**Folding quadcopter frame: product brief**

**Who and why**
- A rental firm lends out camera and spray quadcopters. Users change weekly, and the aircraft travel folded in vans.
- It needs a bare frame. The firm fits motors, electronics, landing gear and a stiff 2 mm upper deck, drilled to our pattern.

**Flight**
- Payload 5 kg, hung under the centre; take-off mass up to 13 kg.
- Thrust up to 51 N at each motor, with at most 3 mm of deflection there.
- Propellers up to 28 in (711 mm), with at least 75 mm between neighbouring tip circles.
- Bare frame no heavier than 1.8 kg.

**Folding and handling**
- Bare frame folds into 550 × 550 × 50 mm.
- One person readies it in 2 minutes, without tools or loose parts.
- Folded arms stay put when the frame is carried on edge with 450 g motors fitted.
- A folded arm survives a 51 N lift at its motor end.
- A damaged arm is exchanged with hand tools in 30 minutes.
- Outdoor use, −20 to +40 °C, in dust and wet grass.

**Must fit**
- Motors: four M4 screws on any circle from 30 to 40 mm; shaft end up to 18 mm across and 4 mm deep.
- Speed controller at each motor: 65 × 35 × 20 mm.
- Leads to each motor end, in a 10 mm sleeve, protected inside the arm.
- Flight controller: 3 mm holes, 45 × 45 mm.
- Two 22.2 V packs in series, on XT90 plugs with pins 11 mm apart; 60 A peak.
- Landing gear: M3 screws at (±109.5, ±40.5), (±89.5, ±28.25) and (±89.5, ±52.75) mm from the centre.

**Making**
- 200 frames a year.
- A small machining shop, with no moulds or casting dies. Assembly is by hand in simple jigs.

The designer's answer:

**What the rotors and the van ask for**

Full thrust governs. Hover at 13 kg needs only 13 × 9.81 / 4 = 32 N a motor, against 51 N at full lift. The propellers set the span. I put each motor 577.5 mm from the centre, so neighbours stand 577.5 × √2 = 817 mm apart and 711 mm propellers clear each other by 106 mm.

The arms must then disappear into 550 × 550 × 50 mm. Folding them down or up loses at once: the moving part is over 300 mm tall if it hangs or stands, and doubles the height if it lies flat over the inner part. They have to fold sideways, in their own plane, one behind the other round the centre.

A hinge at the plate's corner, about 150 mm out, would leave some 480 mm of arm to lie beside a plate only 236 mm wide, and the ends would stick far out. I put the hinge halfway, 288 mm out. The side between two hinges is then 288 × √2 = 407 mm, and the outer arm reaches 342 mm from its hinge to the nose of its motor box. Parked at 135.5 to 139°, the four arms fit a square of 495 mm. The fold ends at 143°, where the nose meets the next arm's inner tube, so a push on the arm has no long lever against the hinge.

**The arm and its root**

The arm is a tube, since the leads must run inside it. From the outer clamp to the motor is 434 mm. A 25 mm carbon tube with a 1 mm wall (E 80 GPa, I 5,440 mm⁴) would bend 51 × 434³ / (3 × 80,000 × 5,440) = 3.2 mm, which is too much. At 30 mm across, I is 9,590 mm⁴ and the bend 1.8 mm. The moment at the clamp is 51 × 0.434 = 22 N m, or 35 MPa in the tube, against 600 MPa ordered. Stiffness decides here, not strength.

A single short clamp would take that moment on its edges. Two clamps 41 mm apart turn it into forces of about 550 and 600 N. Bonding the arm to the centre would be lighter, but a broken arm would then scrap the frame. The clamps are milled 6061-T6, 37 mm high. Over half its length each has a separate cap, drawn onto the tube by two M3 screws at 0.4 N m. A countersunk rivet in the inner clamp keeps the tube from turning or pulling out.

The centre is a 2.5 mm carbon plate. Alone it is far too soft for the thrust; I estimate 172 MPa in it. With the upper deck on, the two sheets lie 39 mm apart between their middles and carry the root moment as a couple of about 560 N. So the clamp posts are as tall as the 12 standoffs, and the deck screws to both. The frame must not fly without it.

The plate has the flight controller's and landing gear's holes. A 71 × 51 mm FR4 board is to put the two packs in series for 44.4 V, with windows below for the plugs.

**A joint that forgets it is a hinge**

At the hinge, full thrust gives 51 × 0.285 = 14.5 N m. A latch beside the tube would pull on one side only and leave the pin to hold the other side in flight. I choose a screw collar instead. It draws a flange on the outer half against a narrow rim on the inner half, which runs over and under the lead bore, and the pin is relieved in flight. The collar stays captive between flange and rivet heads, so nothing comes loose. It slides 27 mm in all, with 3¼ turns over the last 6.5 mm.

The collar has to pass over the knuckle. That limits the pin to 13.5 mm beside the tube axis: with a 3.7 mm knuckle radius, the tongue's edges reach 17.9 mm from that axis, inside the collar's 18.2 mm bore radius. A 14 mm bore remains for the sleeved leads, rounded where they bend.

Hand tight at 4.5 N m, two O-rings take 0.5 N m. The remaining 4 N m, over about 4 mm of effective friction radius and pitch, presses the joint with 1,000 N. The 2 mm pitch urges the collar back with 1,000 × 2 / 2π = 320 N mm, or 0.32 N m, less than the O-rings' drag. I estimate that the joint stays shut at 14.5 N m in fresh grease, and only to 10 N m at a friction of 0.15. That needs a test, and a regreasing interval that keeps friction low enough for full thrust has to be worked out.

The pin is hardened 420 stainless steel. A screw in its foot draws the fork onto the tongue through a spring washer, and the friction parks the arm. The ears are too stiff to close a gap, so the fit has to be right first. The fork is cut 0.05 mm wide, and 25 µm of hard anodising, half of it growing outwards on four faces, takes that up. The halves are then paired by hand.

**The motor end**

Two plates with spacers would carry a motor, but leave the speed controller open to knocks. I mill a box from solid, 46 mm wide, with the controller bay below and the motor face above. Diagonal slots take M4 screws from the 30 to the 40 mm circle, and a 22 mm recess clears the shaft end. A carbon cover closes the underside. Its window is 18 mm wide: at 36 mm a loose controller, 35 × 20 mm across, could tip out through it and stop a motor in flight.

**Making and assembly**

At 200 a year, with no dies, everything starts as stock. Carbon sheet is routed and tube is sawn. Hinge halves and collars are turned and then milled; clamps and boxes are milled. Screws, rivets, washers and O-rings are bought.

Standoffs and board go onto the plate first. Each arm is built in a jig that holds pin and motor face square to the clamps' feet while the tubes are drilled through the metal parts. The hinge halves are bonded and riveted on. The collar goes on before the outer tube's rivets, which trap it. The finished arm is screwed to the plate from below, and its outer clamp is pinched last.

To exchange an arm, the upper deck comes off first, with its 28 screws, because it covers the outer clamp's pinch screws. Then the arm's eight foot screws come out. The leads run through tubes and hinge, with a loop at the centre for the 27 mm that folding draws.

**Check against the brief**

- Propellers: met, 106 mm between tip circles.
- Folded size: met, 495 × 495 × 44.5 mm; the collars are the highest point.
- Mass: estimated at 1.4 to 1.6 kg; to be weighed.
- Thrust and 3 mm deflection: the tube gives 1.8 mm. Clamps, hinge and plates add to it; to be tested with the deck on.
- Payload of 5 kg and take-off at 13 kg: to be tested, with the deck on.
- Ready in 2 minutes without tools or loose parts: no tools are needed and the frame has no loose pieces, but the transport strap (next point) is one, so this is missed in part; the time is to be tested.
- Folded arms stay put with 450 g motors: missed. They ask about 1.7 N m and the hinge gives an estimated 0.75, so a strap is needed. It can go once each inner tube has a spring clip for the motor box that folds against it; how the clip grips the box and lets go by hand has to be worked out. The bare arm asks 0.41 N m; at −20 °C a loosely paired hinge may fall below even that until its screw is tightened.
- 51 N on a folded arm: estimated at 230 MPa around the tongue's bore, close to the alloy's yield of about 276; to be tested.
- Arm exchange in 30 minutes: to be tested. Leads are soldered to the board and coated there, so the firm must fit insulated connectors. A worn hinge means a new arm, and removing a motor box means drilling out two rivets.
- Motor, speed controller, flight controller and landing gear: met. The 4.2 mm slots take the M4 screws, and the recess, 4.5 mm deep, the 18 × 4 mm shaft end. The plate has 3 mm holes at 45 × 45 mm, and 3.4 mm ones at the gear's twelve places. The speed controller has 77 mm of length at its 35 mm width, and 28 mm of height for its 20; it must be taped down, or it could slide and strain its leads. The cover's 18 mm window is narrower than the controller's 20 mm thickness, so even a loose one stays in the box; the cooling has to be tested.
- Lead sleeve: met with the arm straight, 10 mm across in a bore of 14. Folded, it lies open at the hinge. A second, tougher sleeve, 12 mm across to pass the 14 mm bore, must guard it there; how it bends, and whether it slides back without being nipped as the arm straightens, has to be tested.
- Power: the plug pattern is met, with pins 11 mm apart. The model's board has no copper yet: the series link for 44.4 V and the section for 60 A have to be worked out, then the link and the heat at 60 A are to be tested.
- Weather: to be tested. The box window admits water, so the controllers must be sealed. Wet grass or a dropped screw could short the board's tinned areas and start a fire. So a tube of neutral-cure silicone, not on the parts list yet, must come with each frame: once plugs and leads are soldered, the firm takes the board off its four screws, as its underside lies only 5 mm above the carbon plate, and coats all bare metal on both faces 2 mm thick. It screws the board back, and plugs in a pack, only when the coat has cured. At 10 kV a millimetre the coat stands 20 kV, against 44.4 V. It must be on for the 60 A heat test too.

One risk remains for rental use. The collar has no catch, and nothing shows that it is tight. Users must be taught to check it. With new users every week that is too little, as a loose collar can let the arm fold in flight: it needs a spring catch that snaps in only when the collar is tight, and its room within the 50 mm height has to be worked out. The model that follows has neither the catch nor the clips, the tougher lead sleeve, the board's copper or the silicone; all five hold up its release.

design.py (build123d, millimetres) builds the pieces and their assembly, and ends with product, the parts list, where each made piece names the folder of its shop programs. Its other words: bodies: what moves as one, the first standing still; joins: how the copies of a body hold; joints: a tree, each at 0 in the pose drawn; after: joints that move first; holds_by: the pair that keeps a setting, or hand, or load; stops: copies that meet at the end of a range; order: each copy with the way it comes from, and how far; show: about six seconds of the product at work; set: formed after fitting; carries: the load of its use; yearly: how many are made in a year; spec: the ratings, loads, sizes and flows of such a product; tools: tool points with their payload; tolerances: datums, sizes and fits that matter, by piece. Part 1 of 2:

FILE: design.py
"""Folding X quadcopter frame: a carbon centre plate and four 30 mm carbon arms that fold sideways and lock with a screw collar."""
from math import acos, asin, atan2, ceil, cos, degrees, hypot, radians, sin, sqrt, tan

from build123d import *


# Tapped holes: thread diameter and pitch
M3, M3_PITCH = 3, 0.5
M2_5, M2_5_PITCH = 2.5, 0.45
M3_CLEAR, M2_5_CLEAR = 3.4, 2.9
DRILL_POINT = 140
SCREW_L = 8  # foot and standoff screws are M3x8
TAP_DEPTH, TAP_DRILL_DEPTH = 7, 9  # blind threads
EDGE = 0.3  # edge break
LEAD_IN, RAMP_ANGLE = 0.5, 30

# Carbon stock, as it is ordered
TUBE_STOCK = "roll-wrapped T700 carbon/epoxy tube 30 h10 x 28, plies 0/90/0/0 under 3K plain weave, E 80 GPa and 600 MPa along it at least"
SHEET_STOCK = "pressed T300 3K carbon/epoxy sheet, plain weave, plies 0/90 and 45 in turn, E 45 GPa and 450 MPa in bending at least"

# Arm tubes
TUBE_D, TUBE_WALL = 30, 1
TUBE_START = 88  # from the middle of the frame
ARM_ANGLES = (45, 135, 225, 315)
FOLDS = (138, 136.5, 139, 135.5)

# Centre plate
PLATE_T = 2.5
PLATE_HALF = 113
BULGE_OUT, BULGE_TOP, BULGE_FOOT = 116, 23.5, 29.5  # in the middle of each edge
LOBE_FOOT, LOBE_TIP = 74, (85, 119)  # beside each arm
PLATE_CORNER_R, WINDOW_R = 4, 1.5
TRIANGLE_SIDE, TRIANGLE_BASE, TRIANGLE_HEIGHT, TRIANGLE_HOLLOW = 15, 28.5, 18.5, 0.8
TRIANGLE_FRONT_START, TRIANGLE_SIDE_START = 37.5, 34.5
LEAD_SLOT, LEAD_SLOT_Y = (20, 10), 85
WIRE_HOLE_D, WIRE_HOLE_PITCH = 9, (100, 131)
HOSE_HOLE_D, HOSE_HOLE_AT = 10, (103, -63.5)
AERIAL_HOLE_AT = (106, -52)
CONTROLLER_HOLE_D, CONTROLLER_PITCH = 3, 45  # 45 x 45 flight controller pattern
LEG_Y, LEG_OUTER_X, LEG_INNER_X, LEG_PITCH = 40.5, 109.5, 89.5, 24.5  # the landing gear's holes, with screws parked in them
LEG_SCREW_L = 5  # they end in their nuts, clear of the table; the gear brings screws for its own brackets
PLUG_WINDOW = (13, 24)  # passes an XT90 plug

# Standoffs
STACK_H = 37  # from the plate to where the top plate goes
STANDOFF_AF, STANDOFF_HEX_L, STANDOFF_WAIST_D, STANDOFF_END_D = 5.5, 5, 5, 5.3
STANDOFF_SQUARE, STANDOFF_EDGE, STANDOFF_PAIR = 69, 104.5, 55

# Power board
BOARD_SIZE, BOARD_T, BOARD_CORNER_R = (71, 51), 1.6, 1
BOARD_Y = -70.5
BOARD_HOLE_D, BOARD_HOLE_PITCH = 2.7, (65, 45)
PLUG_HOLE_D, PLUG_PITCH = 5, (30.5, 11)  # two XT90 plugs, pins 11 apart
PLUG_PAD_D = 8.5
BUS_GAP, BUS_STEP_Y, BUS_NEAR_X, BUS_FAR_X, BUS_SCREW_R = 3.4, 12.3, 10.4, 22.4, 5.7  # the two tinned areas
PACK_VOLTS, PEAK_AMPS = 22.2, 60
SPACER_D, SPACER_H = 5, 5
BOARD_SCREW_L = 12

# Tube clamp: x along the tube from the clamp's inner face, z from the tube's axis
CLAMP_BORE = 30.05  # for 30 mm tube
CLAMP_RING_D, CLAMP_W, CLAMP_POST_W, CLAMP_FILLET = 35, 41, 6, 2.5
CLAMP_BAND, CLAMP_GAP = 7, 0.5
CLAMP_L = 2 * CLAMP_BAND + CLAMP_GAP
CLAMP_HOLE_PITCH = 35
CLAMP_ROWS = (CLAMP_BAND / 2, CLAMP_L - CLAMP_BAND / 2)
CAP_RING_D, CAP_EAR_TOP, CAP_FILLET, CAP_SPOT_D = 36, 10, 2.5, 5.8  # the clamp parts on the tube's axis; the heads seat outside the cap's ring
PINCH_SCREW_L = 16  # tightened to 0.4 N m and no more, for the tube's sake: 670 N each, 130 MPa in the cap, 95 in the tube, 8 N m of grip
CLAMP_PITCH = 41
CLAMP_STARTS = (TUBE_START, TUBE_START + CLAMP_PITCH)

# Fold hinge: x along the straight arm from the pin, y and z from the tube's axis
HINGE_R, PIN_OFFSET = 288, 13.5
SLEEVE_D = 33
SOCKET_BORE = 30.2  # for 30 mm tube, which goes in buttered with epoxy: a bond line of 0.1 to 0.15 on bare, abraded metal
WIRE_BORE, WIRE_EDGE_R, WIRE_FUNNEL = 14, 2, 5  # passes two 12 AWG leads and a signal pair in a 10 mm sleeve; rounded where they bend
JOINT_FACE = 4.5
LAND_D = 27  # the halves butt only on the rim outside it, where the collar's force holds the greatest moment
INNER_SLEEVE_END, INNER_RIVET_X = -42, -33
INNER_TUBE_END = -12
THREAD_D, THREAD_PITCH = 38, 2  # a shallow trapezoidal thread, right-handed
THREAD_ROOT_D, THREAD_TIP, THREAD_ANGLE = 36, 0.8, 30  # its groove; both threads are gauged, with crest and root 0 to 0.1 into the metal
THREAD_BACK, THREAD_FRONT, THREAD_CONE, THREAD_CHAMFER = -14.5, -5, 2, 1
THREAD_START = -19  # middle of the groove on the side opposite the pin
THREAD_FLAT = 16.6  # behind the pin, where the folded arm's collar comes near
NECK_D = 31
KNUCKLE_R, KNUCKLE_GAP, KNUCKLE_FILLET = 3.7, 0.4, 2
TONGUE_T, FORK_GAP, FORK_H = 10, 10.05, 15  # hard anodising takes up the play, and the halves are paired to a light push fit: the ears are too stiff for the pivot screw to close a gap
TONGUE_LEAD_ARC, FLANGE_LEAD_ARC = 135, 270  # how far round their edges are broken
SWING_ROOM = 148  # the knuckle is still free when the arm has reached its folded stop
KEY_T, KEY_W, KEY_L, KEY_Y, KEY_R = 2, 8, 7, 14.3, 0.5
KEY_SLOT_W, KEY_SLOT_DEPTH, KEY_SLOT_FLOOR = KEY_W + 0.25, KEY_L + 0.5, 11
FLANGE_D, FLANGE_T = 35.8, 2
FLANGE_BACK = JOINT_FACE + FLANGE_T
OUTER_SLEEVE_END, OUTER_RIVET_X = 48, 43.5
OUTER_TUBE_START = 12
EARS = ((FORK_GAP / 2, FORK_H / 2), (-FORK_H / 2, -FORK_GAP / 2))  # underside and top of each

# Pivot: a screw in the pin's foot draws the ears onto the tongue through a spring washer, and can be tightened again. The faces run in damping grease (friction 0.15).
# Tightened to 0.5 N m, it keeps the bare outer arm folded when the frame stands on edge.
# 51 N on the unlocked motor box puts 230 MPa on the tongue's bore, 160 across the ears and 500 in the pin.
PIN_HOLE_D, PIN_D, PIN_SHANK_L = 4, 3.95, FORK_H - 0.3
PIN_HEAD_D, PIN_HEAD_H, PIN_SLOT = 4.8, 1.1, (1, 0.6)
PIVOT_SCREW_L, PIVOT_WASHER = 6, (2.7, 4.8, 0.45)  # M2.5; the washer's bore, outside and thickness

# Standard screws (head diameter, head height, key) and nuts (across flats, height); every screw is set with medium thread lock
BUTTON_M3, BUTTON_M2_5 = (5.7, 1.65, 2), (4.7, 1.4, 1.5)
NUT_M3, NUT_M2_5 = (5.5, 2.4), (5, 2)

# Rivets go in wet with epoxy, which keeps them off the carbon. The tubes are drilled for them in the arm jig, through the holes of the metal parts.
# Blind rivet 3 x 6 with a dome head, as set
RIVET_D, RIVET_HOLE_D, RIVET_GRIP, RIVET_MANDREL_D = 3, 3.1, 2.6, 2
RIVET_HEAD_D, RIVET_RIM, RIVET_CROWN, RIVET_BULB_D = 6.3, 0.45, 1.3, 4.3
# Black countersunk blind rivet 2.4 x 6, as set: it clocks a clamped tube and keeps it from pulling out
FLUSH_D, FLUSH_HOLE_D, FLUSH_HEAD_D, FLUSH_ANGLE, FLUSH_BULB_D, FLUSH_MANDREL_D = 2.4, 2.5, 5, 120, 3.4, 1.5

# Lock collar: x from its mouth. Thread, lip and sleeve run in PTFE grease (friction 0.1).
# Hand tight at 4.5 N m, of which the two rings take 0.5, it presses the land with 1000 N. Land and collar share the moment as two rings,
# so the land stays shut up to the 14.5 N m of full thrust; at a friction of 0.15 it does so to 10 N m, and lifts by under 0.001 mm beyond.
COLLAR_D, COLLAR_L, COLLAR_CHAMFER = 41, 25, 0.8
COLLAR_LIP, COLLAR_LIP_BORE = 7, 33.15  # the lip also guides it on the sleeve
COLLAR_THREAD_L, COLLAR_ROOT_D, COLLAR_RELIEF_D, COLLAR_RELIEF_L = 9, 38.3, 38.5, 3
COLLAR_BORE = 36.4  # passes the flange and the knuckle
RELIEF_RAMP = (COLLAR_RELIEF_D - COLLAR_BORE) / 2 / tan(radians(RAMP_ANGLE))  # the flange slides over both shoulders
LIP_RAMP = EDGE / tan(radians(RAMP_ANGLE))  # leads the lock ring in
ORING_CORD, ORING_GROOVE_D, ORING_GROOVE_W, ORING_X = 1, 34.6, 1.4, COLLAR_L - 1.7  # O-ring 33 x 1, whose drag holds the collar where it is put
PARK_D, PARK_W, PARK_RAMP = 32.8, 1, 0.7  # a trough in the sleeve, where that ring rests with the collar fully back
# O-ring behind the flange, in view and at rest while the arm is folded. The lip screws over it in the last turn and a half,
# and the drag of both rings then exceeds the 0.32 N m with which the thread's pitch urges the collar back
LOCK_RING_BORE, LOCK_RING_CORD, LOCK_GROOVE_D, LOCK_GROOVE_W, LOCK_RING_X = 30.5, 1.5, 30.7, 2, 8.5
FLUTES, FLUTE_R, FLUTE_DEPTH = 8, 2.5, 0.4
COLLAR_TURNS = (0, 22.5, 0, 22.5)
COLLAR_PARKED = OUTER_RIVET_X - RIVET_HEAD_D / 2 - COLLAR_L
COLLAR_LOCKED = FLANGE_BACK + COLLAR_LIP - COLLAR_L
PARK_X = COLLAR_PARKED + ORING_X
COLLAR_THREAD_START = (THREAD_START + THREAD_PITCH / 2 - COLLAR_PARKED) % THREAD_PITCH - 2 * THREAD_PITCH

# Motor box: origin where the motor's axis crosses the tube's
MOTOR_X = 289.5  # from the hinge pin
BOX_W, BOX_REAR, BOX_NOSE, BOX_NOSE_R = 46, -60.5, 52.5, 32
BOX_TOP, BOX_BOTTOM, BOX_CORNER_R = 17, -18.5, 4
BOX_SHOULDER_X, BOX_SHOULDER_ANGLE, BOX_SCOOP_R = -55, 60, 6.5  # the scooped rear corners
BOX_SOCKET_END, SOCKET_RIVET_X = -94.5, -77.5
BOX_STUB_END, BOX_STUB_W = BOX_SOCKET_END - 1, SLEEVE_D + 2  # the square stub that the socket is turned from
BOX_TUBE_END, BOX_WIRE_BORE = -46.5, 18
BOX_CAP_X = BOX_TUBE_END - CLAMP_BAND  # a clamp cap, from below, grips the tube's end in the socket
CAP_POCKET, CAP_POCKET_R = (11, 42), 3
BOX_RIM, BOX_POCKET_DEPTH, BOX_POCKET_REAR, BOX_POCKET_R = 1.5, 5, -45, 3
BOX_RIB_W, BOX_HUB_D = 11, 26
BOX_RECESS_D, BOX_RECESS_DEPTH, BOX_RECESS_R = 22, 4.5, 3
MOTOR_SLOT_W, MOTOR_CIRCLES = 4.2, (30, 40)  # motor screws: M3 or M4 on circles of 30 to 40
MOTOR_HEAD_W, MOTOR_SEAT_T = 7.4, 3.5  # room for ISO 4762 M4 heads all along the slots
BOX_HOLE_D, BOX_HOLE_Y = 4, 16.5
WIRE_SLOT, WIRE_SLOT_XS = (21.5, 8), (25, 36)
BOX_WALL, BOX_FLOOR, BAY_REAR, BAY_R = 2, 1.5, -42.5, 5  # speed controller bay
BAY_FRONT_CUT, BAY_REAR_CUT = (33, 48), 8  # corners left for the cover's screws
BAY_TOP = BOX_TOP - BOX_POCKET_DEPTH - BOX_FLOOR
GROOVE_L, GROOVE_W, GROOVE_DEPTH, GROOVE_PITCH, GROOVES = 29, 2, 0.6, 5.4, 4
GROOVE_XS, GROOVE_Z = (-29.5, 20), -1.5

# Box cover
COVER_T, COVER_REAR, COVER_CORNER_R = 1.5, -56.5, 1
COVER_WINDOW_FRONT, COVER_WINDOW_W = 31.5, 18  # narrower than the speed controller is thick, so that a loose one stays in
COVER_WINDOW_REAR = -25
COVER_HOLE_D, COVER_HOLES = 3, ((35, 16), (42.5, 5.5))
COVER_SCREWS, COVER_SCREW_L = ((-41, 19.5), (40.5, 19)), 6

PLATE_Z = M3  # the frame lies on the heads of the clamp and standoff screws
PLATE_TOP = PLATE_Z + PLATE_T
ARM_Z = PLATE_TOP + STACK_H / 2
INNER_TUBE_L = HINGE_R + INNER_TUBE_END - TUBE_START
OUTER_TUBE_L = MOTOR_X + BOX_TUBE_END - OUTER_TUBE_START
INNER_TUBE_RIVET = HINGE_R + INNER_RIVET_X - TUBE_START
OUTER_TUBE_RIVET = OUTER_RIVET_X - OUTER_TUBE_START
OUTER_TUBE_SOCKET_RIVET = MOTOR_X + SOCKET_RIVET_X - OUTER_TUBE_START
NOSE_X = MOTOR_X + BOX_NOSE - BOX_NOSE_R  # from the hinge pin to the centre of the box's round nose
# Folded stop: the nose meets the next arm's inner tube, so a hand has no leverage on the pin
FOLD_MAX = degrees(atan2(PIN_OFFSET, NOSE_X) + acos((BOX_NOSE_R + TUBE_D / 2 - HINGE_R) / hypot(PIN_OFFSET, NOSE_X)))
BASE = (Align.CENTER, Align.CENTER, Align.MIN)
HANGING = (Align.CENTER, Align.CENTER, Align.MAX)


def turned(point, angle):
    c, s = cos(radians(angle)), sin(radians(angle))
    return point[0] * c - point[1] * s, point[0] * s + point[1] * c


def both_sides(points):
    return [(x, side * y) for x, y in points for side in (1, -1)]


def corners(pitch, y=0):
    return [(a * pitch[0] / 2, y + b * pitch[1] / 2) for a, b in ((1, 1), (-1, 1), (-1, -1), (1, -1))]


CLAMP_HOLES = both_sides([(x, CLAMP_HOLE_PITCH / 2) for x in CLAMP_ROWS])
CAP_HOLES, POST_HOLES = CLAMP_HOLES[:2], CLAMP_HOLES[2:]
BOX_CAP_HOLES = [(BOX_CAP_X + x, y) for x, y in CAP_HOLES]
PLATE_CLAMP_HOLES = [turned((start + x, y), a) for a in ARM_ANGLES for start in CLAMP_STARTS for x, y in CLAMP_HOLES]
STANDOFFS = corners((STANDOFF_SQUARE, STANDOFF_SQUARE)) + corners((STANDOFF_PAIR, 2 * STANDOFF_EDGE)) + corners((2 * STANDOFF_EDGE, STANDOFF_PAIR))
LEG_OUTER_HOLES = corners((2 * LEG_OUTER_X, 2 * LEG_Y))
LEG_INNER_HOLES = corners((2 * LEG_INNER_X, 2 * LEG_Y - LEG_PITCH)) + corners((2 * LEG_INNER_X, 2 * LEG_Y + LEG_PITCH))
PLATE_M3_HOLES = PLATE_CLAMP_HOLES + STANDOFFS + LEG_OUTER_HOLES + LEG_INNER_HOLES + [AERIAL_HOLE_AT]
BOARD_SCREWS = corners(BOARD_HOLE_PITCH, BOARD_Y)
CONTROLLER_HOLES = corners((CONTROLLER_PITCH, CONTROLLER_PITCH)) + [(0, 0)]


def tapped_hole(d, pitch, thread=TAP_DEPTH, depth=TAP_DRILL_DEPTH):
    """A blind thread and its core hole, down from z = 0."""
    core = (d - pitch) / 2
    with BuildPart(mode=Mode.PRIVATE) as hole:
        with BuildSketch(Plane.XZ):
            Polygon((0, 0), (0, -depth - core / tan(radians(DRILL_POINT / 2))), (core, -depth), (core, -thread), (d / 2, -thread), (d / 2, 0), align=None)
        revolve(axis=Axis.Z)
    return hole.part


# ---------------------------------------------------------------- centre

def plate_outline():
    half_edge = [(BULGE_TOP, BULGE_OUT), (BULGE_FOOT, PLATE_HALF), (LOBE_FOOT, PLATE_HALF), LOBE_TIP]
    edge = half_edge[::-1] + [(-x, y) for x, y in half_edge]
    with BuildSketch() as outline:
        Polygon(*[turned(p, a) for a in (0, 90, 180, 270) for p in edge], align=None)
        fillet(outline.vertices(), PLATE_CORNER_R)
    return outline.sketch


def triangle_window(start):
    """Along x from its tip; the side that faces the standoff is hollow."""
    tip, apex = (start, TRIANGLE_SIDE), (start + TRIANGLE_HEIGHT, TRIANGLE_SIDE + TRIANGLE_HEIGHT)
    with BuildSketch(mode=Mode.PRIVATE) as window:
        with BuildLine():
            Polyline(tip, (start + TRIANGLE_BASE, TRIANGLE_SIDE), apex)
            SagittaArc(apex, tip, TRIANGLE_HOLLOW)
        make_face()
    return window.sketch


def plate_windows():
    side, front = triangle_window(TRIANGLE_SIDE_START), triangle_window(TRIANGLE_FRONT_START)
    with BuildSketch() as windows:
        add([side, side.mirror(Plane.XZ), Rot(0, 0, 90) * front.mirror(Plane.XZ)])
        with Locations((PLUG_PITCH[0] / 2, BOARD_Y)):
            Rectangle(*PLUG_WINDOW)
        mirror(about=Plane.YZ)
        with Locations((0, LEAD_SLOT_Y)):
            Rectangle(*LEAD_SLOT)
        fillet(windows.vertices(), WINDOW_R)
        with Locations(*corners(WIRE_HOLE_PITCH)):
            Circle(WIRE_HOLE_D / 2)
        with Locations(HOSE_HOLE_AT, (-HOSE_HOLE_AT[0], HOSE_HOLE_AT[1])):
            Circle(HOSE_HOLE_D / 2)
    return windows.sketch


def make_centre_plate():
    with BuildPart() as plate:
        extrude(plate_outline(), PLATE_T, dir=(0, 0, 1))
        extrude(plate_windows(), PLATE_T, dir=(0, 0, 1), mode=Mode.SUBTRACT)
        for holes, d in ((PLATE_M3_HOLES, M3_CLEAR), (BOARD_SCREWS, M2_5_CLEAR), (CONTROLLER_HOLES, CONTROLLER_HOLE_D)):
            with Locations(*holes):
                Hole(d / 2)
    return plate.part


def make_standoff():
    corner = STANDOFF_AF / sqrt(3)
    end, waist = STANDOFF_END_D / 2, STANDOFF_WAIST_D / 2
    hole = tapped_hole(M3, M3_PITCH)
    with BuildPart() as standoff:
        with BuildSketch():
            RegularPolygon(corner, 6)
        extrude(amount=STACK_H)
        with BuildSketch(Plane.XZ):
            Polygon((waist, STANDOFF_HEX_L), (STANDOFF_AF, STANDOFF_HEX_L), (STANDOFF_AF, STACK_H - STANDOFF_HEX_L), (waist, STACK_H - STANDOFF_HEX_L), align=None)
            Polygon((end, 0), (end + 1, 0), (end + 1, 1), align=None)
            Polygon((end, STACK_H), (end + 1, STACK_H - 1), (end + 1, STACK_H), align=None)
        revolve(axis=Axis.Z, mode=Mode.SUBTRACT)
        with Locations(Pos(0, 0, STACK_H), Rot(180, 0, 0)):
            add(hole, mode=Mode.SUBTRACT)
    return standoff.part


def make_power_board():
    with BuildPart() as board:
        with BuildSketch():
            RectangleRounded(*BOARD_SIZE, BOARD_CORNER_R)
        extrude(amount=BOARD_T)
        with Locations(*corners(BOARD_HOLE_PITCH)):
            Hole(BOARD_HOLE_D / 2)
        with Locations(*corners(PLUG_PITCH)):
            Hole(PLUG_HOLE_D / 2)
    return board.part


# ---------------------------------------------------------------- arm root

def clamp_outline():
    """Seen along the tube: a ring between two posts."""
    with BuildSketch() as outline:
        Circle(CLAMP_RING_D / 2)
        with GridLocations(CLAMP_W - CLAMP_POST_W, 0, 2, 1):
            Rectangle(CLAMP_POST_W, STACK_H)
        fillet([v for v in outline.vertices() if abs(v.Y) < CLAMP_RING_D / 2], CLAMP_FILLET)
    return outline.sketch


def make_clamp_body():
    outline, hole = clamp_outline(), tapped_hole(M3, M3_PITCH)
    with BuildPart() as body:
        with BuildSketch(Plane.YZ):
            add(outline)
            Circle(CLAMP_BORE / 2, mode=Mode.SUBTRACT)
        extrude(amount=CLAMP_L)
        chamfer(body.faces().sort_by(Axis.X)[-1].inner_wires()[0].edges(), LEAD_IN)
        Box(CLAMP_BAND + CLAMP_GAP, CLAMP_W, STACK_H, align=(Align.MIN, Align.CENTER, Align.MIN), mode=Mode.SUBTRACT)  # room for the cap
        with Locations(*CAP_HOLES):  # one core hole serves pinch screw and foot screw
            Hole((M3 - M3_PITCH) / 2)
        with Locations(*[(x, y, 0) for x, y in CAP_HOLES], *[(x, y, STACK_H / 2) for x, y in POST_HOLES]):
            add(hole, mode=Mode.SUBTRACT)
        with Locations(*[Pos(x, y, -STACK_H / 2) * Rot(180, 0, 0) for x, y in CLAMP_HOLES]):
            add(hole, mode=Mode.SUBTRACT)
        with Locations((CLAMP_ROWS[1], 0, CLAMP_RING_D / 2)):  # crown hole
            CounterSinkHole(FLUSH_HOLE_D / 2, FLUSH_HEAD_D / 2, CLAMP_RING_D / 2, FLUSH_ANGLE)
    return body.part


def cap_outline():
    with BuildSketch() as outline:
        Circle(CAP_RING_D / 2)
        Rectangle(CLAMP_W, 2 * CAP_EAR_TOP)
        with Locations((0, CLAMP_GAP)):
            Rectangle(CLAMP_W, STACK_H, align=(Align.CENTER, Align.MAX), mode=Mode.SUBTRACT)
        fillet([v for v in outline.vertices() if abs(v.Y - CAP_EAR_TOP) < 0.01 and abs(v.X) < CAP_RING_D / 2], CAP_FILLET)
        Circle(TUBE_D / 2, mode=Mode.SUBTRACT)
    return outline.sketch


def make_clamp_cap():
    outline = cap_outline()
    with BuildPart() as cap:
        with BuildSketch(Plane.YZ):
            add(outline)
        extrude(amount=CLAMP_BAND)
        with Locations(*[(x, y, CAP_EAR_TOP) for x, y in CAP_HOLES]):
            Cylinder(CAP_SPOT_D / 2, STACK_H / 2, align=BASE, mode=Mode.SUBTRACT)
            Hole(M3_CLEAR / 2)
    return cap.part


def make_inner_tube():
    with BuildPart() as tube:
        with BuildSketch(Plane.YZ):
            Circle(TUBE_D / 2)
            Circle(TUBE_D / 2 - TUBE_WALL, mode=Mode.SUBTRACT)
        extrude(amount=INNER_TUBE_L)
        with Locations((INNER_TUBE_RIVET, 0, 0)):
            Hole(RIVET_HOLE_D / 2)
        with Locations((CLAMP_ROWS[1], 0, 0)):
            Cylinder(FLUSH_HOLE_D / 2, TUBE_D / 2, align=BASE, mode=Mode.SUBTRACT)
    return tube.part


# ---------------------------------------------------------------- fold hinge

def swing_room():
    """Seen from above, about the pin: what the forked half sweeps. The tongue's front runs straight on into the neck's floor, so the leads meet no edge."""
    side, reach = KNUCKLE_R + KNUCKLE_GAP, KNUCKLE_R + KNUCKLE_FILLET
    back = -SWING_ROOM - degrees(asin((KNUCKLE_R - KNUCKLE_FILLET) / reach))
    run_out = turned((reach * cos(radians(back + SWING_ROOM)), -KNUCKLE_R), -SWING_ROOM)
    far = turned((THREAD_D, -KNUCKLE_R), -SWING_ROOM)
    with BuildSketch() as room:
        with BuildLine():
            RadiusArc((reach, side), (KNUCKLE_R, side - KNUCKLE_FILLET), -KNUCKLE_FILLET)
            Line((KNUCKLE_R, side - KNUCKLE_FILLET), (KNUCKLE_R, 0))
            ThreePointArc((KNUCKLE_R, 0), (0, -KNUCKLE_R), turned((KNUCKLE_R, 0), back))
            RadiusArc(turned((KNUCKLE_R, 0), back), run_out, -KNUCKLE_FILLET)
            Polyline(run_out, far, (2 * reach, far[1]), (2 * reach, side), (reach, side))
        make_face()
    return room.sketch


def fork_room():
    """Seen from above, about the pin: the notch over and under the tongue."""
    with BuildSketch() as room:
        with Locations((THREAD_FRONT, KNUCKLE_R + KNUCKLE_GAP)):
            RectangleRounded(THREAD_D / 2, THREAD_D / 2, KNUCKLE_FILLET, align=(Align.MIN, Align.MAX))
    return room.sketch


def thread_groove(root, mouth):
    """One turn of the thread's groove about x, from its root radius to past the crests."""
    wide = THREAD_TIP + 2 * abs(mouth - root) * tan(radians(THREAD_ANGLE / 2))
    with BuildPart(mode=Mode.PRIVATE) as groove:
        with BuildLine() as path:
            Helix(THREAD_PITCH, THREAD_PITCH, root)
        with BuildSketch(Plane.XZ):
            Polygon((root, -THREAD_TIP / 2), (mouth, -wide / 2), (mouth, wide / 2), (root, THREAD_TIP / 2), align=None)
        sweep(path=path.line, is_frenet=True)
    return Plane.YZ * groove.part


def make_threaded_half():
    sleeve, thread, neck, socket, bore = SLEEVE_D / 2, THREAD_D / 2, NECK_D / 2, SOCKET_BORE / 2, WIRE_BORE / 2
    at_pin, groove = Pos(0, -PIN_OFFSET), thread_groove(THREAD_ROOT_D / 2, thread + EDGE)
    with BuildPart() as half:
        with BuildSketch() as profile:
            Polygon((INNER_SLEEVE_END, socket + LEAD_IN), (INNER_SLEEVE_END + LEAD_IN, socket), (INNER_TUBE_END, socket), (INNER_TUBE_END, bore + WIRE_FUNNEL),
                    (INNER_TUBE_END + WIRE_FUNNEL, bore), (KNUCKLE_R, bore), (KNUCKLE_R, LAND_D / 2), (JOINT_FACE, LAND_D / 2), (JOINT_FACE, neck), (THREAD_FRONT, neck),
                    (THREAD_FRONT, thread - THREAD_CHAMFER), (THREAD_FRONT - THREAD_CHAMFER, thread), (THREAD_BACK, thread), (THREAD_BACK - THREAD_CONE, sleeve),
                    (INNER_SLEEVE_END + EDGE, sleeve), (INNER_SLEEVE_END, sleeve - EDGE), align=None)
            fillet(profile.vertices().sort_by_distance((KNUCKLE_R, bore))[0], WIRE_EDGE_R)
        revolve(axis=Axis.X)
        for turn in range(ceil((THREAD_FRONT + THREAD_TIP - THREAD_START) / THREAD_PITCH)):
            add(Pos(THREAD_START + turn * THREAD_PITCH, 0, 0) * groove, mode=Mode.SUBTRACT)
        with Locations((0, -THREAD_FLAT, 0)):
            Box(-2 * INNER_SLEEVE_END, THREAD_D, THREAD_D, align=(Align.CENTER, Align.MAX, Align.CENTER), mode=Mode.SUBTRACT)
        with Locations(at_pin):
            Cylinder(KNUCKLE_R, TONGUE_T)
        extrude(at_pin * swing_room(), thread, both=True, mode=Mode.SUBTRACT)
        for side in (1, -1):
            face = side * TONGUE_T / 2
            extrude(Pos(0, 0, face) * at_pin * fork_room(), thread, dir=(0, 0, side), mode=Mode.SUBTRACT)
            with BuildSketch(Plane.XZ.offset(PIN_OFFSET)):  # lead-in for the ear
                Polygon((KNUCKLE_R - 2 * EDGE, face + side * EDGE), (KNUCKLE_R + EDGE, face + side * EDGE), (KNUCKLE_R + EDGE, face - 2 * side * EDGE), align=None)
            revolve(axis=Axis((0, -PIN_OFFSET, 0), (0, 0, -1)), revolution_arc=TONGUE_LEAD_ARC, mode=Mode.SUBTRACT)
        with BuildSketch(Plane.YZ.offset(JOINT_FACE)):  # slot for the key
            with Locations((KEY_SLOT_FLOOR, 0)):
                RectangleRounded(KEY_SLOT_FLOOR, KEY_SLOT_W, KNUCKLE_FILLET, align=(Align.MIN, Align.CENTER))
        extrude(amount=-KEY_SLOT_DEPTH, mode=Mode.SUBTRACT)
        with BuildSketch(Plane.XZ):  # its lead-in
            flank = [(JOINT_FACE - LEAD_IN, KEY_SLOT_W / 2), (JOINT_FACE, KEY_SLOT_W / 2 + LEAD_IN)]
            Polygon(*[(x, -z) for x, z in flank], *flank[::-1], align=None)
        extrude(amount=-thread, mode=Mode.SUBTRACT)
        with Locations(at_pin):
            Cylinder(PIN_HOLE_D / 2, TONGUE_T + 1, mode=Mode.SUBTRACT)
        with Locations((INNER_RIVET_X, 0, 0)):
            Hole(RIVET_HOLE_D / 2)
    return half.part


def make_forked_half():
    sleeve, flange, socket, bore = SLEEVE_D / 2, FLANGE_D / 2, SOCKET_BORE / 2, WIRE_BORE / 2
    with BuildPart() as half:
        with BuildSketch() as profile:
            Polygon((JOINT_FACE, bore), (OUTER_TUBE_START - WIRE_FUNNEL, bore), (OUTER_TUBE_START, bore + WIRE_FUNNEL), (OUTER_TUBE_START, socket),
                    (OUTER_SLEEVE_END - LEAD_IN, socket), (OUTER_SLEEVE_END, socket + LEAD_IN), (OUTER_SLEEVE_END, sleeve - LEAD_IN), (OUTER_SLEEVE_END - 2 * LEAD_IN, sleeve),
                    (FLANGE_BACK, sleeve), (FLANGE_BACK, flange - EDGE), (FLANGE_BACK - EDGE, flange), (JOINT_FACE, flange), align=None)
            fillet(profile.vertices().sort_by_distance((JOINT_FACE, bore))[0], WIRE_EDGE_R)
            with Locations((LOCK_RING_X, LOCK_GROOVE_D / 2)):  # groove for the lock ring
                Rectangle(LOCK_GROOVE_W, LOCK_GROOVE_W, align=(Align.CENTER, Align.MIN), mode=Mode.SUBTRACT)
            with Locations((PARK_X, 0)):  # parking trough
                Polygon((-PARK_W / 2 - PARK_RAMP, sleeve), (-PARK_W / 2, PARK_D / 2), (PARK_W / 2, PARK_D / 2), (PARK_W / 2 + PARK_RAMP, sleeve), align=None, mode=Mode.SUBTRACT)
        revolve(axis=Axis.X)
        for underside, top in EARS:
            with BuildSketch(Plane.XY.offset(underside)):
                with Locations((0, -PIN_OFFSET)):
                    Circle(KNUCKLE_R)
                    Rectangle(JOINT_FACE, 2 * KNUCKLE_R, align=(Align.MIN, Align.CENTER))
            extrude(amount=top - underside)
        Cylinder(flange, 2 * OUTER_SLEEVE_END, rotation=(0, 90, 0), mode=Mode.INTERSECT)  # the ears stay within the flange, so that the collar passes
        with Locations((0, -PIN_OFFSET - KNUCKLE_R, 0)):  # flat that clears the thread when folded
            Box(THREAD_D, THREAD_D, THREAD_D, align=(Align.CENTER, Align.MAX, Align.CENTER), mode=Mode.SUBTRACT)
        with BuildSketch(Plane.XY.rotated((-FLANGE_LEAD_ARC / 2, 0, 0))):  # the flange's front edge, up to the ears
            Polygon((JOINT_FACE - EDGE, flange - 2 * EDGE), (JOINT_FACE + 2 * EDGE, flange + EDGE), (JOINT_FACE - EDGE, flange + EDGE), align=None)
        revolve(axis=Axis.X, revolution_arc=FLANGE_LEAD_ARC, mode=Mode.SUBTRACT)
        with BuildSketch(Plane.YZ.offset(JOINT_FACE)):  # key
            with Locations((KEY_Y, 0)):
                RectangleRounded(KEY_T, KEY_W, KEY_R)
        extrude(amount=-KEY_L)
        with Locations((0, -PIN_OFFSET, 0)):  # reamed through both ears
            Hole(PIN_HOLE_D / 2)
        with Locations((OUTER_RIVET_X, 0, 0)):
            Hole(RIVET_HOLE_D / 2)
    return half.part


def make_hinge_pin():
    """Hardened and ground, its foot tapped for the pivot screw: z = 0 under the head."""
    head, shank, tip = PIN_HEAD_D / 2, PIN_D / 2, -PIN_SHANK_L
    hole = tapped_hole(M2_5, M2_5_PITCH)
    with BuildPart() as pin:
        with BuildSketch(Plane.XZ):
            Polygon((0, tip), (shank - EDGE, tip), (shank, tip + EDGE), (shank, 0), (head, 0), (head, PIN_HEAD_H - EDGE), (head - EDGE, PIN_HEAD_H), (0, PIN_HEAD_H), align=None)
        revolve(axis=Axis.Z)
        with Locations(Pos(0, 0, tip) * Rot(180, 0, 0)):
            add(hole, mode=Mode.SUBTRACT)
        with Locations((0, 0, PIN_HEAD_H)):
            Box(2 * PIN_HEAD_D, *PIN_SLOT, align=HANGING, mode=Mode.SUBTRACT)
    return pin.part


def make_lock_collar():
    outside, relief, bore, lip_bore = COLLAR_D / 2, COLLAR_RELIEF_D / 2, COLLAR_BORE / 2, COLLAR_LIP_BORE / 2
    lip, relief_end = COLLAR_L - COLLAR_LIP, COLLAR_THREAD_L + COLLAR_RELIEF_L
    groove = thread_groove(COLLAR_ROOT_D / 2, bore - EDGE)
    with BuildPart() as collar:
        with BuildSketch():
            Polygon((0, relief), (relief - bore, bore), (COLLAR_THREAD_L - RELIEF_RAMP, bore), (COLLAR_THREAD_L, relief), (relief_end, relief), (relief_end + RELIEF_RAMP, bore),
                    (lip, bore), (lip, lip_bore + EDGE), (lip + LIP_RAMP, lip_bore), (COLLAR_L, lip_bore),
                    (COLLAR_L, outside - COLLAR_CHAMFER), (COLLAR_L - COLLAR_CHAMFER, outside), (LEAD_IN, outside), (0, outside - LEAD_IN), align=None)
            with Locations((ORING_X, 0)):
                Rectangle(ORING_GROOVE_W, ORING_GROOVE_D, mode=Mode.SUBTRACT)
        revolve(axis=Axis.X)
        for turn in range(ceil((COLLAR_THREAD_L + THREAD_TIP - COLLAR_THREAD_START) / THREAD_PITCH)):
            add(Pos(COLLAR_THREAD_START + turn * THREAD_PITCH, 0, 0) * groove, mode=Mode.SUBTRACT)
        with BuildSketch(Plane.YZ):
            with PolarLocations(outside - FLUTE_DEPTH + FLUTE_R, FLUTES):
                Circle(FLUTE_R)
        extrude(amount=COLLAR_L, mode=Mode.SUBTRACT)
    return collar.part


# ---------------------------------------------------------------- outer arm

def make_outer_tube():
    with BuildPart() as tube:
        with BuildSketch(Plane.YZ):
            Circle(TUBE_D / 2)
            Circle(TUBE_D / 2 - TUBE_WALL, mode=Mode.SUBTRACT)
        extrude(amount=OUTER_TUBE_L)
        with Locations((OUTER_TUBE_RIVET, 0, 0)):
            Hole(RIVET_HOLE_D / 2)
        with Locations(Pos(OUTER_TUBE_SOCKET_RIVET, 0, 0) * Rot(90, 0, 0)):
            Hole(FLUSH_HOLE_D / 2)
    return tube.part


def nosed_strip(rear, inset=0):
    """The motor box's plan, from x = rear to its round nose."""
    half, radius, centre = BOX_W / 2 - inset, BOX_NOSE_R - inset, BOX_NOSE - BOX_NOSE_R
    shoulder = centre + sqrt(radius ** 2 - half ** 2)
    with BuildSketch(mode=Mode.PRIVATE) as strip:
        with BuildLine():
            Polyline((shoulder, half), (rear, half), (rear, -half), (shoulder, -half))
            ThreePointArc((shoulder, -half), (centre + radius, 0), (shoulder, half))
        make_face()
    return strip.sketch


def box_outline():
    strip = nosed_strip(BOX_SHOULDER_X)
    scoop_x = BOX_SHOULDER_X - (BOX_W - BOX_STUB_W) / 2 / tan(radians(BOX_SHOULDER_ANGLE))
    flank = [(BOX_SHOULDER_X, BOX_W / 2), (scoop_x, BOX_STUB_W / 2), (BOX_STUB_END, BOX_STUB_W / 2)]
    with BuildSketch() as outline:
        add(strip)
        Polygon(*flank, *[(x, -y) for x, y in flank[::-1]], align=None)
        fillet([v for v in outline.vertices() if abs(v.Y) > BOX_W / 2 - 0.01], BOX_CORNER_R)
        fillet(outline.vertices().group_by(Axis.X)[1], BOX_SCOOP_R)
    return outline.sketch


def box_pockets():
    """The four pockets between the ribs."""
    strip = nosed_strip(BOX_POCKET_REAR, BOX_RIM)
    with BuildSketch() as pockets:
        add(strip)
        for angle in (45, -45):
            Rectangle(2 * BOX_W, BOX_RIB_W, rotation=angle, mode=Mode.SUBTRACT)
        Circle(BOX_HUB_D / 2, mode=Mode.SUBTRACT)
        fillet(pockets.vertices(), BOX_POCKET_R)
    return pockets.sketch


def box_bay():
    side, nose = BOX_W / 2 - BOX_WALL, BOX_NOSE - BOX_WALL
    nose_y = sqrt((BOX_NOSE_R - BOX_WALL) ** 2 - (BAY_FRONT_CUT[1] - BOX_NOSE + BOX_NOSE_R) ** 2)
    flank = [(BAY_FRONT_CUT[1], nose_y), (BAY_FRONT_CUT[0], side), (BAY_REAR + BAY_REAR_CUT, side), (BAY_REAR, side - BAY_REAR_CUT)]
    with BuildSketch() as bay:
        with BuildLine():
            Polyline(*flank, *[(x, -y) for x, y in flank[::-1]])
            ThreePointArc((BAY_FRONT_CUT[1], -nose_y), (nose, 0), flank[0])
        make_face()
        fillet(bay.vertices(), BAY_R)
    return bay.sketch


def cap_pocket():
    with BuildSketch() as pocket:
        with Locations((BOX_CAP_X + CLAMP_BAND / 2, 0)):
            RectangleRounded(*CAP_POCKET, CAP_POCKET_R)
    return pocket.sketch


def motor_slots(width):
    inner, outer = MOTOR_CIRCLES
    with BuildSketch() as slots:
        with PolarLocations((inner + outer) / 4, 4, 45):
            SlotCenterToCenter((outer - inner) / 2, width)
    return slots.sketch


def wire_slots():
    with BuildSketch() as slots:
        with Locations(*[(x, 0) for x in WIRE_SLOT_XS]):
            SlotOverall(*WIRE_SLOT, rotation=90)
    return slots.sketch


def make_motor_box():
    cover_hole, cap_hole = tapped_hole(M2_5, M2_5_PITCH, COVER_SCREW_L), tapped_hole(M3, M3_PITCH)
    up, down, bore = (0, 0, 1), (0, 0, -1), CLAMP_BORE / 2
    with BuildPart() as box:
        extrude(Pos(0, 0, BOX_BOTTOM) * box_outline(), BOX_TOP - BOX_BOTTOM, dir=up)
        with BuildSketch():  # tube socket
            Polygon((BOX_STUB_END, 0), (BOX_SOCKET_END, 0), (BOX_SOCKET_END, SLEEVE_D / 2 - EDGE), (BOX_SOCKET_END + EDGE, SLEEVE_D / 2), (BOX_REAR, SLEEVE_D / 2),
                    (BOX_REAR, BOX_W), (BOX_STUB_END, BOX_W), align=None)
        revolve(axis=Axis.X, mode=Mode.SUBTRACT)
        with BuildSketch():  # its bore, and the way for the wires
            Polygon((BOX_SOCKET_END, 0), (BAY_REAR, 0), (BAY_REAR, BOX_WIRE_BORE / 2), (BOX_TUBE_END, BOX_WIRE_BORE / 2), (BOX_TUBE_END, bore),
                    (BOX_SOCKET_END + LEAD_IN, bore), (BOX_SOCKET_END, bore + LEAD_IN), align=None)
        revolve(axis=Axis.X, mode=Mode.SUBTRACT)
        extrude(Pos(0, 0, BOX_BOTTOM) * box_bay(), BAY_TOP - BOX_BOTTOM, dir=up, mode=Mode.SUBTRACT)
        extrude(Pos(0, 0, BOX_TOP) * box_pockets(), BOX_POCKET_DEPTH, dir=down, mode=Mode.SUBTRACT)
        extrude(cap_pocket(), -BOX_BOTTOM, dir=down, mode=Mode.SUBTRACT)
        with BuildSketch(Plane.XZ) as recess:  # for the motor's shaft end
            with Locations((0, BOX_TOP)):
                Rectangle(BOX_RECESS_D / 2, BOX_RECESS_DEPTH, align=(Align.MIN, Align.MAX))
            fillet(recess.vertices().group_by(Axis.X)[-1].sort_by(Axis.Y)[0], BOX_RECESS_R)
        revolve(axis=Axis.Z, mode=Mode.SUBTRACT)
        extrude(motor_slots(MOTOR_HEAD_W), BOX_TOP - MOTOR_SEAT_T, dir=up, mode=Mode.SUBTRACT)
        extrude(motor_slots(MOTOR_SLOT_W), BOX_TOP, dir=up, mode=Mode.SUBTRACT)
        extrude(wire_slots(), BOX_TOP, dir=up, mode=Mode.SUBTRACT)
        with Locations(*both_sides([(0, BOX_HOLE_Y)])):
            Hole(BOX_HOLE_D / 2)
        with BuildSketch(Plane.XZ.offset(BOX_W / 2), Plane.XZ.offset(-BOX_W / 2)):  # cooling grooves
            with Locations(*[(x, GROOVE_Z) for x in GROOVE_XS]):
                with GridLocations(0, GROOVE_PITCH, 1, GROOVES):
                    SlotOverall(GROOVE_L, GROOVE_W)
        extrude(amount=GROOVE_DEPTH, both=True, mode=Mode.SUBTRACT)
        with Locations(*[Pos(SOCKET_RIVET_X, 0, 0) * Rot(side, 0, 0) * Pos(0, 0, SLEEVE_D / 2) for side in (90, -90)]):
            CounterSinkHole(FLUSH_HOLE_D / 2, FLUSH_HEAD_D / 2, SLEEVE_D / 2, FLUSH_ANGLE)
        with Locations(*[Pos(x, y, 0) * Rot(180, 0, 0) for x, y in BOX_CAP_HOLES]):
            add(cap_hole, mode=Mode.SUBTRACT)
        with Locations(*[Pos(x, y, BOX_BOTTOM) * Rot(180, 0, 0) for x, y in both_sides(COVER_SCREWS)]):
            add(cover_hole, mode=Mode.SUBTRACT)
    return box.part


def cover_outline():
    strip = nosed_strip(COVER_REAR)
    with BuildSketch() as outline:
        add(strip)
        fillet(outline.vertices().group_by(Axis.X)[-1], BOX_CORNER_R)
        fillet(outline.vertices().group_by(Axis.X)[0], COVER_CORNER_R)
    return outline.sketch


def cover_window():
    with BuildSketch() as window:
        with Locations((COVER_WINDOW_REAR, 0)):
            RectangleRounded(COVER_WINDOW_FRONT - COVER_WINDOW_REAR, COVER_WINDOW_W, WINDOW_R, align=(Align.MIN, Align.CENTER))
    return window.sketch


def make_box_cover():
    with BuildPart() as cover:
        extrude(cover_outline(), COVER_T, dir=(0, 0, 1))
        extrude(cover_window(), COVER_T, dir=(0, 0, 1), mode=Mode.SUBTRACT)
        with Locations(*both_sides(COVER_HOLES)):
            Hole(COVER_HOLE_D / 2)
        with Locations(*both_sides(COVER_SCREWS)):
            Hole(M2_5_CLEAR / 2)
    return cover.part


# ---------------------------------------------------------------- bought parts

def make_cap_screw(d=M3, length=SCREW_L, head_d=5.5, key=2.5):
    """ISO 4762"""
    with BuildPart() as screw:
        Cylinder(head_d / 2, d, align=BASE)
        chamfer(screw.edges().sort_by(Axis.Z)[-1], 0.25)
        Cylinder(d / 2, length, align=HANGING)
        chamfer(screw.edges().sort_by(Axis.Z)[0], 0.35)
        with BuildSketch(Plane.XY.offset(d)):
            RegularPolygon(key / 2, 6, major_radius=False)
        extrude(amount=-0.55 * d, mode=Mode.SUBTRACT)
    return screw.part


def domed_screw(d, length, head_d, head_h, rim, top_d):
    with BuildPart(mode=Mode.PRIVATE) as screw:
        with BuildSketch(Plane.XZ):
            with BuildLine():
                Polyline((top_d / 2, head_h), (0, head_h), (0, -length), (d / 2 - EDGE, -length), (d / 2, EDGE - length), (d / 2, 0), (head_d / 2, 0), (head_d / 2, rim))
                RadiusArc((head_d / 2, rim), (top_d / 2, head_h), -0.6 * head_d)
            make_face()
        revolve(axis=Axis.Z)
    return screw.part


def make_button_screw(d, length, head_d, head_h, key):
    """ISO 7380"""
    blank = domed_screw(d, length, head_d, head_h, 0.25, 1.25 * key)
    with BuildPart() as screw:
        add(blank)
        with BuildSketch(Plane.XY.offset(head_h)):
            RegularPolygon(key / 2, 6, major_radius=False)
        extrude(amount=-0.65 * head_h, mode=Mode.SUBTRACT)
    return screw.part


def make_pan_screw(d=M2_5, length=BOARD_SCREW_L, head_d=5, head_h=2.1):
    """ISO 7045"""
    blank = domed_screw(d, length, head_d, head_h, 0.9, 2.9)
    with BuildPart() as screw:
        add(blank)
        with BuildSketch(Plane.XY.offset(head_h)):
            Rectangle(2.7, 0.6)
            Rectangle(0.6, 2.7)
        extrude(amount=-1.2, mode=Mode.SUBTRACT)
    return screw.part


def make_nut(d, across_flats, height):
    """ISO 4032"""
    with BuildPart() as nut:
        with BuildSketch():
            RegularPolygon(across_flats / 2, 6, major_radius=False)
        extrude(amount=height)
        Hole(d / 2)
    return nut.part


def make_ring(bore, outside, height):
    """Spacer or spring washer; the washer is drawn pressed flat"""
    with BuildPart() as ring:
        Cylinder(outside / 2, height, align=BASE)
        Hole(bore / 2)
    return ring.part


def make_o_ring(bore, cord):
    with BuildPart() as ring:
        Torus((bore + cord) / 2, cord / 2)
    return ring.part


def make_rivet_body():
    bore, shank, head, back = RIVET_MANDREL_D / 2, RIVET_D / 2, RIVET_HEAD_D / 2, -RIVET_GRIP
    with BuildPart() as body:
        with BuildSketch(Plane.XZ):
            with BuildLine():
                Polyline((head, RIVET_RIM), (head, 0), (shank, 0), (shank, back))
                Spline((shank, back), (RIVET_BULB_D / 2, back - 0.4 * RIVET_D), (0.54 * RIVET_D, back - RIVET_D), tangents=((1, 0), (-0.2, -1)))  # swollen by the mandrel
                Polyline((0.54 * RIVET_D, back - RIVET_D), (bore, back - RIVET_D), (bore, RIVET_CROWN))
                ThreePointArc((bore, RIVET_CROWN), (0.64 * head, RIVET_RIM + 0.72 * (RIVET_CROWN - RIVET_RIM)), (head, RIVET_RIM))
            make_face()
        revolve(axis=Axis.Z)
    return body.part


def make_rivet_mandrel():
    top, tail = 0.3 * RIVET_CROWN, -RIVET_GRIP - RIVET_D
    with BuildPart() as mandrel:
        with Locations((0, 0, tail)):
            Cylinder(RIVET_MANDREL_D / 2, top - tail, align=BASE)  # broken off inside the head
            Cylinder(0.46 * RIVET_D, 0.4 * RIVET_D, align=HANGING)
        fillet(mandrel.edges().group_by(Axis.Z)[0], 0.25 * RIVET_D)
    return mandrel.part


def make_flush_rivet(outside):
    """Set through a ring of that diameter and the tube in it; body and broken mandrel are drawn as one"""
    bore, shank, head = FLUSH_MANDREL_D / 2, FLUSH_D / 2, FLUSH_HEAD_D / 2
    sunk, back = -(head - shank) / tan(radians(FLUSH_ANGLE / 2)), (TUBE_D - outside) / 2 - TUBE_WALL - 0.1
    with BuildPart() as rivet:
        with BuildSketch(Plane.XZ):
            with BuildLine():
                Polyline((shank, back - FLUSH_D), (0, back - FLUSH_D), (0, sunk), (bore, sunk), (bore, 0), (head, 0), (shank, sunk), (shank, back))
                Spline((shank, back), (FLUSH_BULB_D / 2, back - 0.4 * FLUSH_D), (shank, back - FLUSH_D), tangents=((1, 0), (-0.4, -1)))  # swollen by the mandrel
            make_face()
        revolve(axis=Axis.Z)
    return rivet.part

# ---------------------------------------------------------------- places

FLIP = Rot(180, 0, 0)
ROOTS = [Pos(0, 0, ARM_Z) * Rot(0, 0, angle) for angle in ARM_ANGLES]
CLAMPS = [root * Pos(start, 0, 0) for root in ROOTS for start in CLAMP_STARTS]
HINGES = [root * Pos(HINGE_R, 0, 0) for root in ROOTS]
PINS = [hinge * Pos(0, -PIN_OFFSET, 0) for hinge in HINGES]
ARMS = [pin * Rot(0, 0, -fold) * Pos(0, PIN_OFFSET, 0) for pin, fold in zip(PINS, FOLDS)]
COLLARS = [arm * Pos(COLLAR_PARKED - THREAD_PITCH * turn / 360, 0, 0) * Rot(-turn, 0, 0) for arm, turn in zip(ARMS, COLLAR_TURNS)]
BOXES = [arm * Pos(MOTOR_X, 0, 0) for arm in ARMS]
CAPS = CLAMPS + [box * Pos(BOX_CAP_X, 0, 0) * FLIP for box in BOXES]
RIVETS = [half * Pos(x, 0, 0) * Rot(side, 0, 0) * Pos(0, 0, SLEEVE_D / 2) for halves, x in ((HINGES, INNER_RIVET_X), (ARMS, OUTER_RIVET_X)) for half in halves for side in (0, 180)]

if __name__ == "__main__":
    clamp_body, clamp_cap, standoff = make_clamp_body(), make_clamp_cap(), make_standoff()
    inner_tube, outer_tube, motor_box, box_cover = make_inner_tube(), make_outer_tube(), make_motor_box(), make_box_cover()
    threaded_half, forked_half, hinge_pin, lock_collar = make_threaded_half(), make_forked_half(), make_hinge_pin(), make_lock_collar()
    cap_screw, pinch_screw, pan_screw = make_cap_screw(), make_cap_screw(M3, PINCH_SCREW_L), make_pan_screw()
    leg_screw, button_screw = make_cap_screw(M3, LEG_SCREW_L), make_button_screw(M3, LEG_SCREW_L, *BUTTON_M3)
    cover_screw, leg_nut, board_nut = make_button_screw(M2_5, COVER_SCREW_L, *BUTTON_M2_5), make_nut(M3, *NUT_M3), make_nut(M2_5, *NUT_M2_5)
    spacer, pivot_washer, pivot_screw = make_ring(BOARD_HOLE_D, SPACER_D, SPACER_H), make_ring(*PIVOT_WASHER), make_button_screw(M2_5, PIVOT_SCREW_L, *BUTTON_M2_5)
    o_ring, lock_ring = make_o_ring((PARK_D + ORING_GROOVE_D) / 2 - ORING_CORD, ORING_CORD), make_o_ring(LOCK_GROOVE_D, LOCK_RING_CORD)
    rivet_body, rivet_mandrel, crown_rivet, socket_rivet = make_rivet_body(), make_rivet_mandrel(), make_flush_rivet(CLAMP_RING_D), make_flush_rivet(SLEEVE_D)
    assembly = Compound(children=[
        Pos(0, 0, PLATE_Z) * make_centre_plate(),  # Centre plate-1
        *[Pos(x, y, PLATE_TOP) * standoff for x, y in STANDOFFS],  # Standoff
        *[Pos(x, y, PLATE_Z) * FLIP * cap_screw for x, y in STANDOFFS],  # Standoff screw
        *[Pos(x, y, PLATE_TOP) * spacer for x, y in BOARD_SCREWS],  # Board spacer
        Pos(0, BOARD_Y, PLATE_TOP + SPACER_H) * make_power_board(),  # Power board-1
        *[Pos(x, y, PLATE_TOP + SPACER_H + BOARD_T) * pan_screw for x, y in BOARD_SCREWS],  # Board screw
        *[Pos(x, y, PLATE_Z) * FLIP * board_nut for x, y in BOARD_SCREWS],  # Board nut
        *[Pos(x, y, PLATE_TOP) * leg_screw for x, y in LEG_OUTER_HOLES],  # Outer bracket screw
        *[Pos(x, y, PLATE_TOP) * button_screw for x, y in LEG_INNER_HOLES],  # Inner bracket screw
        *[Pos(x, y, PLATE_Z) * FLIP * leg_nut for x, y in LEG_OUTER_HOLES + LEG_INNER_HOLES],  # Bracket nut
        *[clamp * clamp_body for clamp in CLAMPS],  # Clamp body
        *[Pos(x, y, PLATE_Z) * FLIP * cap_screw for x, y in PLATE_CLAMP_HOLES],  # Clamp foot screw
        *[cap * clamp_cap for cap in CAPS],  # Clamp cap
        *[cap * Pos(x, y, CAP_EAR_TOP) * pinch_screw for cap in CAPS for x, y in CAP_HOLES],  # Clamp pinch screw
        *[root * Pos(TUBE_START, 0, 0) * inner_tube for root in ROOTS],  # Inner tube
        *[root * Pos(TUBE_START + CLAMP_ROWS[1], 0, CLAMP_RING_D / 2) * crown_rivet for root in ROOTS],  # Crown rivet
        *[hinge * threaded_half for hinge in HINGES],  # Threaded hinge half
        *[arm * Pos(0, -PIN_OFFSET, FORK_H / 2) * hinge_pin for arm in ARMS],  # Hinge pin
        *[arm * Pos(0, -PIN_OFFSET, -FORK_H / 2) * FLIP * pivot_washer for arm in ARMS],  # Pivot spring washer
        *[arm * Pos(0, -PIN_OFFSET, -FORK_H / 2 - PIVOT_WASHER[2]) * FLIP * pivot_screw for arm in ARMS],  # Pivot screw
        *[arm * forked_half for arm in ARMS],  # Forked hinge half
        *[arm * Pos(LOCK_RING_X, 0, 0) * Rot(0, 90, 0) * lock_ring for arm in ARMS],  # Lock O-ring
        *[collar * lock_collar for collar in COLLARS],  # Lock collar
        *[collar * Pos(ORING_X, 0, 0) * Rot(0, 90, 0) * o_ring for collar in COLLARS],  # Collar O-ring
        *[arm * Pos(OUTER_TUBE_START, 0, 0) * outer_tube for arm in ARMS],  # Outer tube
        *[place * rivet_body for place in RIVETS],  # Blind rivet body
        *[place * rivet_mandrel for place in RIVETS],  # Blind rivet mandrel
        *[box * motor_box for box in BOXES],  # Motor box
        *[box * Pos(SOCKET_RIVET_X, 0, 0) * Rot(side, 0, 0) * Pos(0, 0, SLEEVE_D / 2) * socket_rivet for box in BOXES for side in (90, -90)],  # Socket rivet
        *[box * Pos(0, 0, BOX_BOTTOM - COVER_T) * box_cover for box in BOXES],  # Box cover
        *[box * Pos(x, y, BOX_BOTTOM - COVER_T) * FLIP * cover_screw for box in BOXES for x, y in both_sides(COVER_SCREWS)],  # Cover screw
    ])


# ---------------------------------------------------------------- product

def copies(name, count, first=1):
    return [f"{name}-{first + i}" for i in range(count)]


def share(name, each, n):
    """The copies of a piece that belong to arm n."""
    return copies(name, each, (n - 1) * each + 1)


def spot(place, x=0, y=0, z=0):
    return list((place * Pos(x, y, z)).position)


def way(place, x=0, y=0, z=0):
    return list((place * Pos(x, y, z)).position - place.position)


def put(what, direction, travel):
    return {"put": what, "from": direction, "travel": travel}


def rivets(number):
    return [f"Blind rivet body-{number}", f"Blind rivet mandrel-{number}"]


UP, DOWN = [0, 0, 1], [0, 0, -1]
ARM_NUMBERS = (1, 2, 3, 4)
PAYLOAD_KG, THRUST = 5, 51  # of the finished aircraft; newtons at each motor
HAND_FORCE = 51  # newtons
LOCK_ANGLES = [360 * (COLLAR_PARKED - COLLAR_LOCKED) / THREAD_PITCH - turn for turn in COLLAR_TURNS]  # the whole stroke, counted in turns of the thread


def cap_screws(number):
    return share("Clamp pinch screw", len(CAP_HOLES), number)


def box_cap(n):
    return len(CLAMPS) + n


def arm_steps(n):
    """One arm is built in the jig, which sets its length and holds hinge pin and motor face square to the clamps' feet while the rivet holes are drilled.
    The tube lines up its two clamps. The outer one slides until the feet are screwed to the plate, and is pinched last."""
    hinge, arm = HINGES[n - 1], ARMS[n - 1]
    inward, along = way(hinge, -1), way(arm, 1)
    inner_clamp, outer_clamp = 2 * n - 1, 2 * n
    outer = [
        {"put": [f"Forked hinge half-{n}"]},
        put([f"Lock O-ring-{n}"], along, 45),
        {"group": f"collar {n}", "steps": [{"put": [f"Lock collar-{n}"]}, put([f"Collar O-ring-{n}"], along, 10)]},
        put([f"@collar {n}"], along, 40),
        put([f"Outer tube-{n}"], along, 45),
        put(rivets(2 * n + 7), UP, 15), put(rivets(2 * n + 8), DOWN, 15),
        put([f"Motor box-{n}"], along, 55),
        put([f"Clamp cap-{box_cap(n)}"], DOWN, 25), put(cap_screws(box_cap(n)), DOWN, 30),
        put([f"Socket rivet-{2 * n - 1}"], way(arm, 0, -1), 15), put([f"Socket rivet-{2 * n}"], way(arm, 0, 1), 15),
        put([f"Box cover-{n}"], DOWN, 10),
        put(share("Cover screw", 4, n), DOWN, 10),
    ]
    whole = [
        {"put": [f"Threaded hinge half-{n}"]},
        put([f"Inner tube-{n}"], inward, 40),
        put(rivets(2 * n - 1), UP, 15), put(rivets(2 * n), DOWN, 15),
        put([f"Clamp body-{outer_clamp}"], inward, 65), put([f"Clamp body-{inner_clamp}"], inward, 25),
        put([f"Clamp cap-{inner_clamp}"], UP, 25), put(cap_screws(inner_clamp), UP, 25),
        put([f"Crown rivet-{n}"], UP, 15),
        {"group": f"outer arm {n}", "steps": outer},
        put([f"@outer arm {n}"], way(hinge, 0, -1), 25),
        put([f"Hinge pin-{n}"], UP, 30),
        {"group": f"pivot screw {n}", "steps": [{"put": [f"Pivot screw-{n}"]}, put([f"Pivot spring washer-{n}"], UP, 10)]},
        put([f"@pivot screw {n}"], DOWN, 20),
    ]
    return [{"group": f"arm {n}", "steps": whole}, put([f"@arm {n}"], UP, 50), put(share("Clamp foot screw", 2 * len(CLAMP_HOLES), n), DOWN, 12),
            put([f"Clamp cap-{outer_clamp}"], UP, 25), put(cap_screws(outer_clamp), UP, 25)]


def all_arms(joint, values):
    return {joint.format(n): value for n, value in zip(ARM_NUMBERS, values)}


def fit(at, size, **more):
    return {"at": at, "size": size, **more}


def both_faces(x, y, width, place):
    """The two level faces of a tongue, key or slot."""
    return [{"at": [x, y, side * width / 2], "place": place} for side in (1, -1)]


LAMINATE = {"material": "phenolic laminate", "finish": "#2a2b2d plastic"}
BLACK_ALLOY = {"material": "aluminium 6061-T6", "finish": "black anodised"}
RIVET = "blind rivet 3 x 6, dome, aluminium, grip 1.5 to 3.5"
FLUSH_RIVET = {"bought": "blind rivet 2.4 x 6, countersunk, black aluminium, grip 2 to 4", "material": "aluminium AlMg3.5", "finish": "black anodised", "grams": 0.15, "set": True}
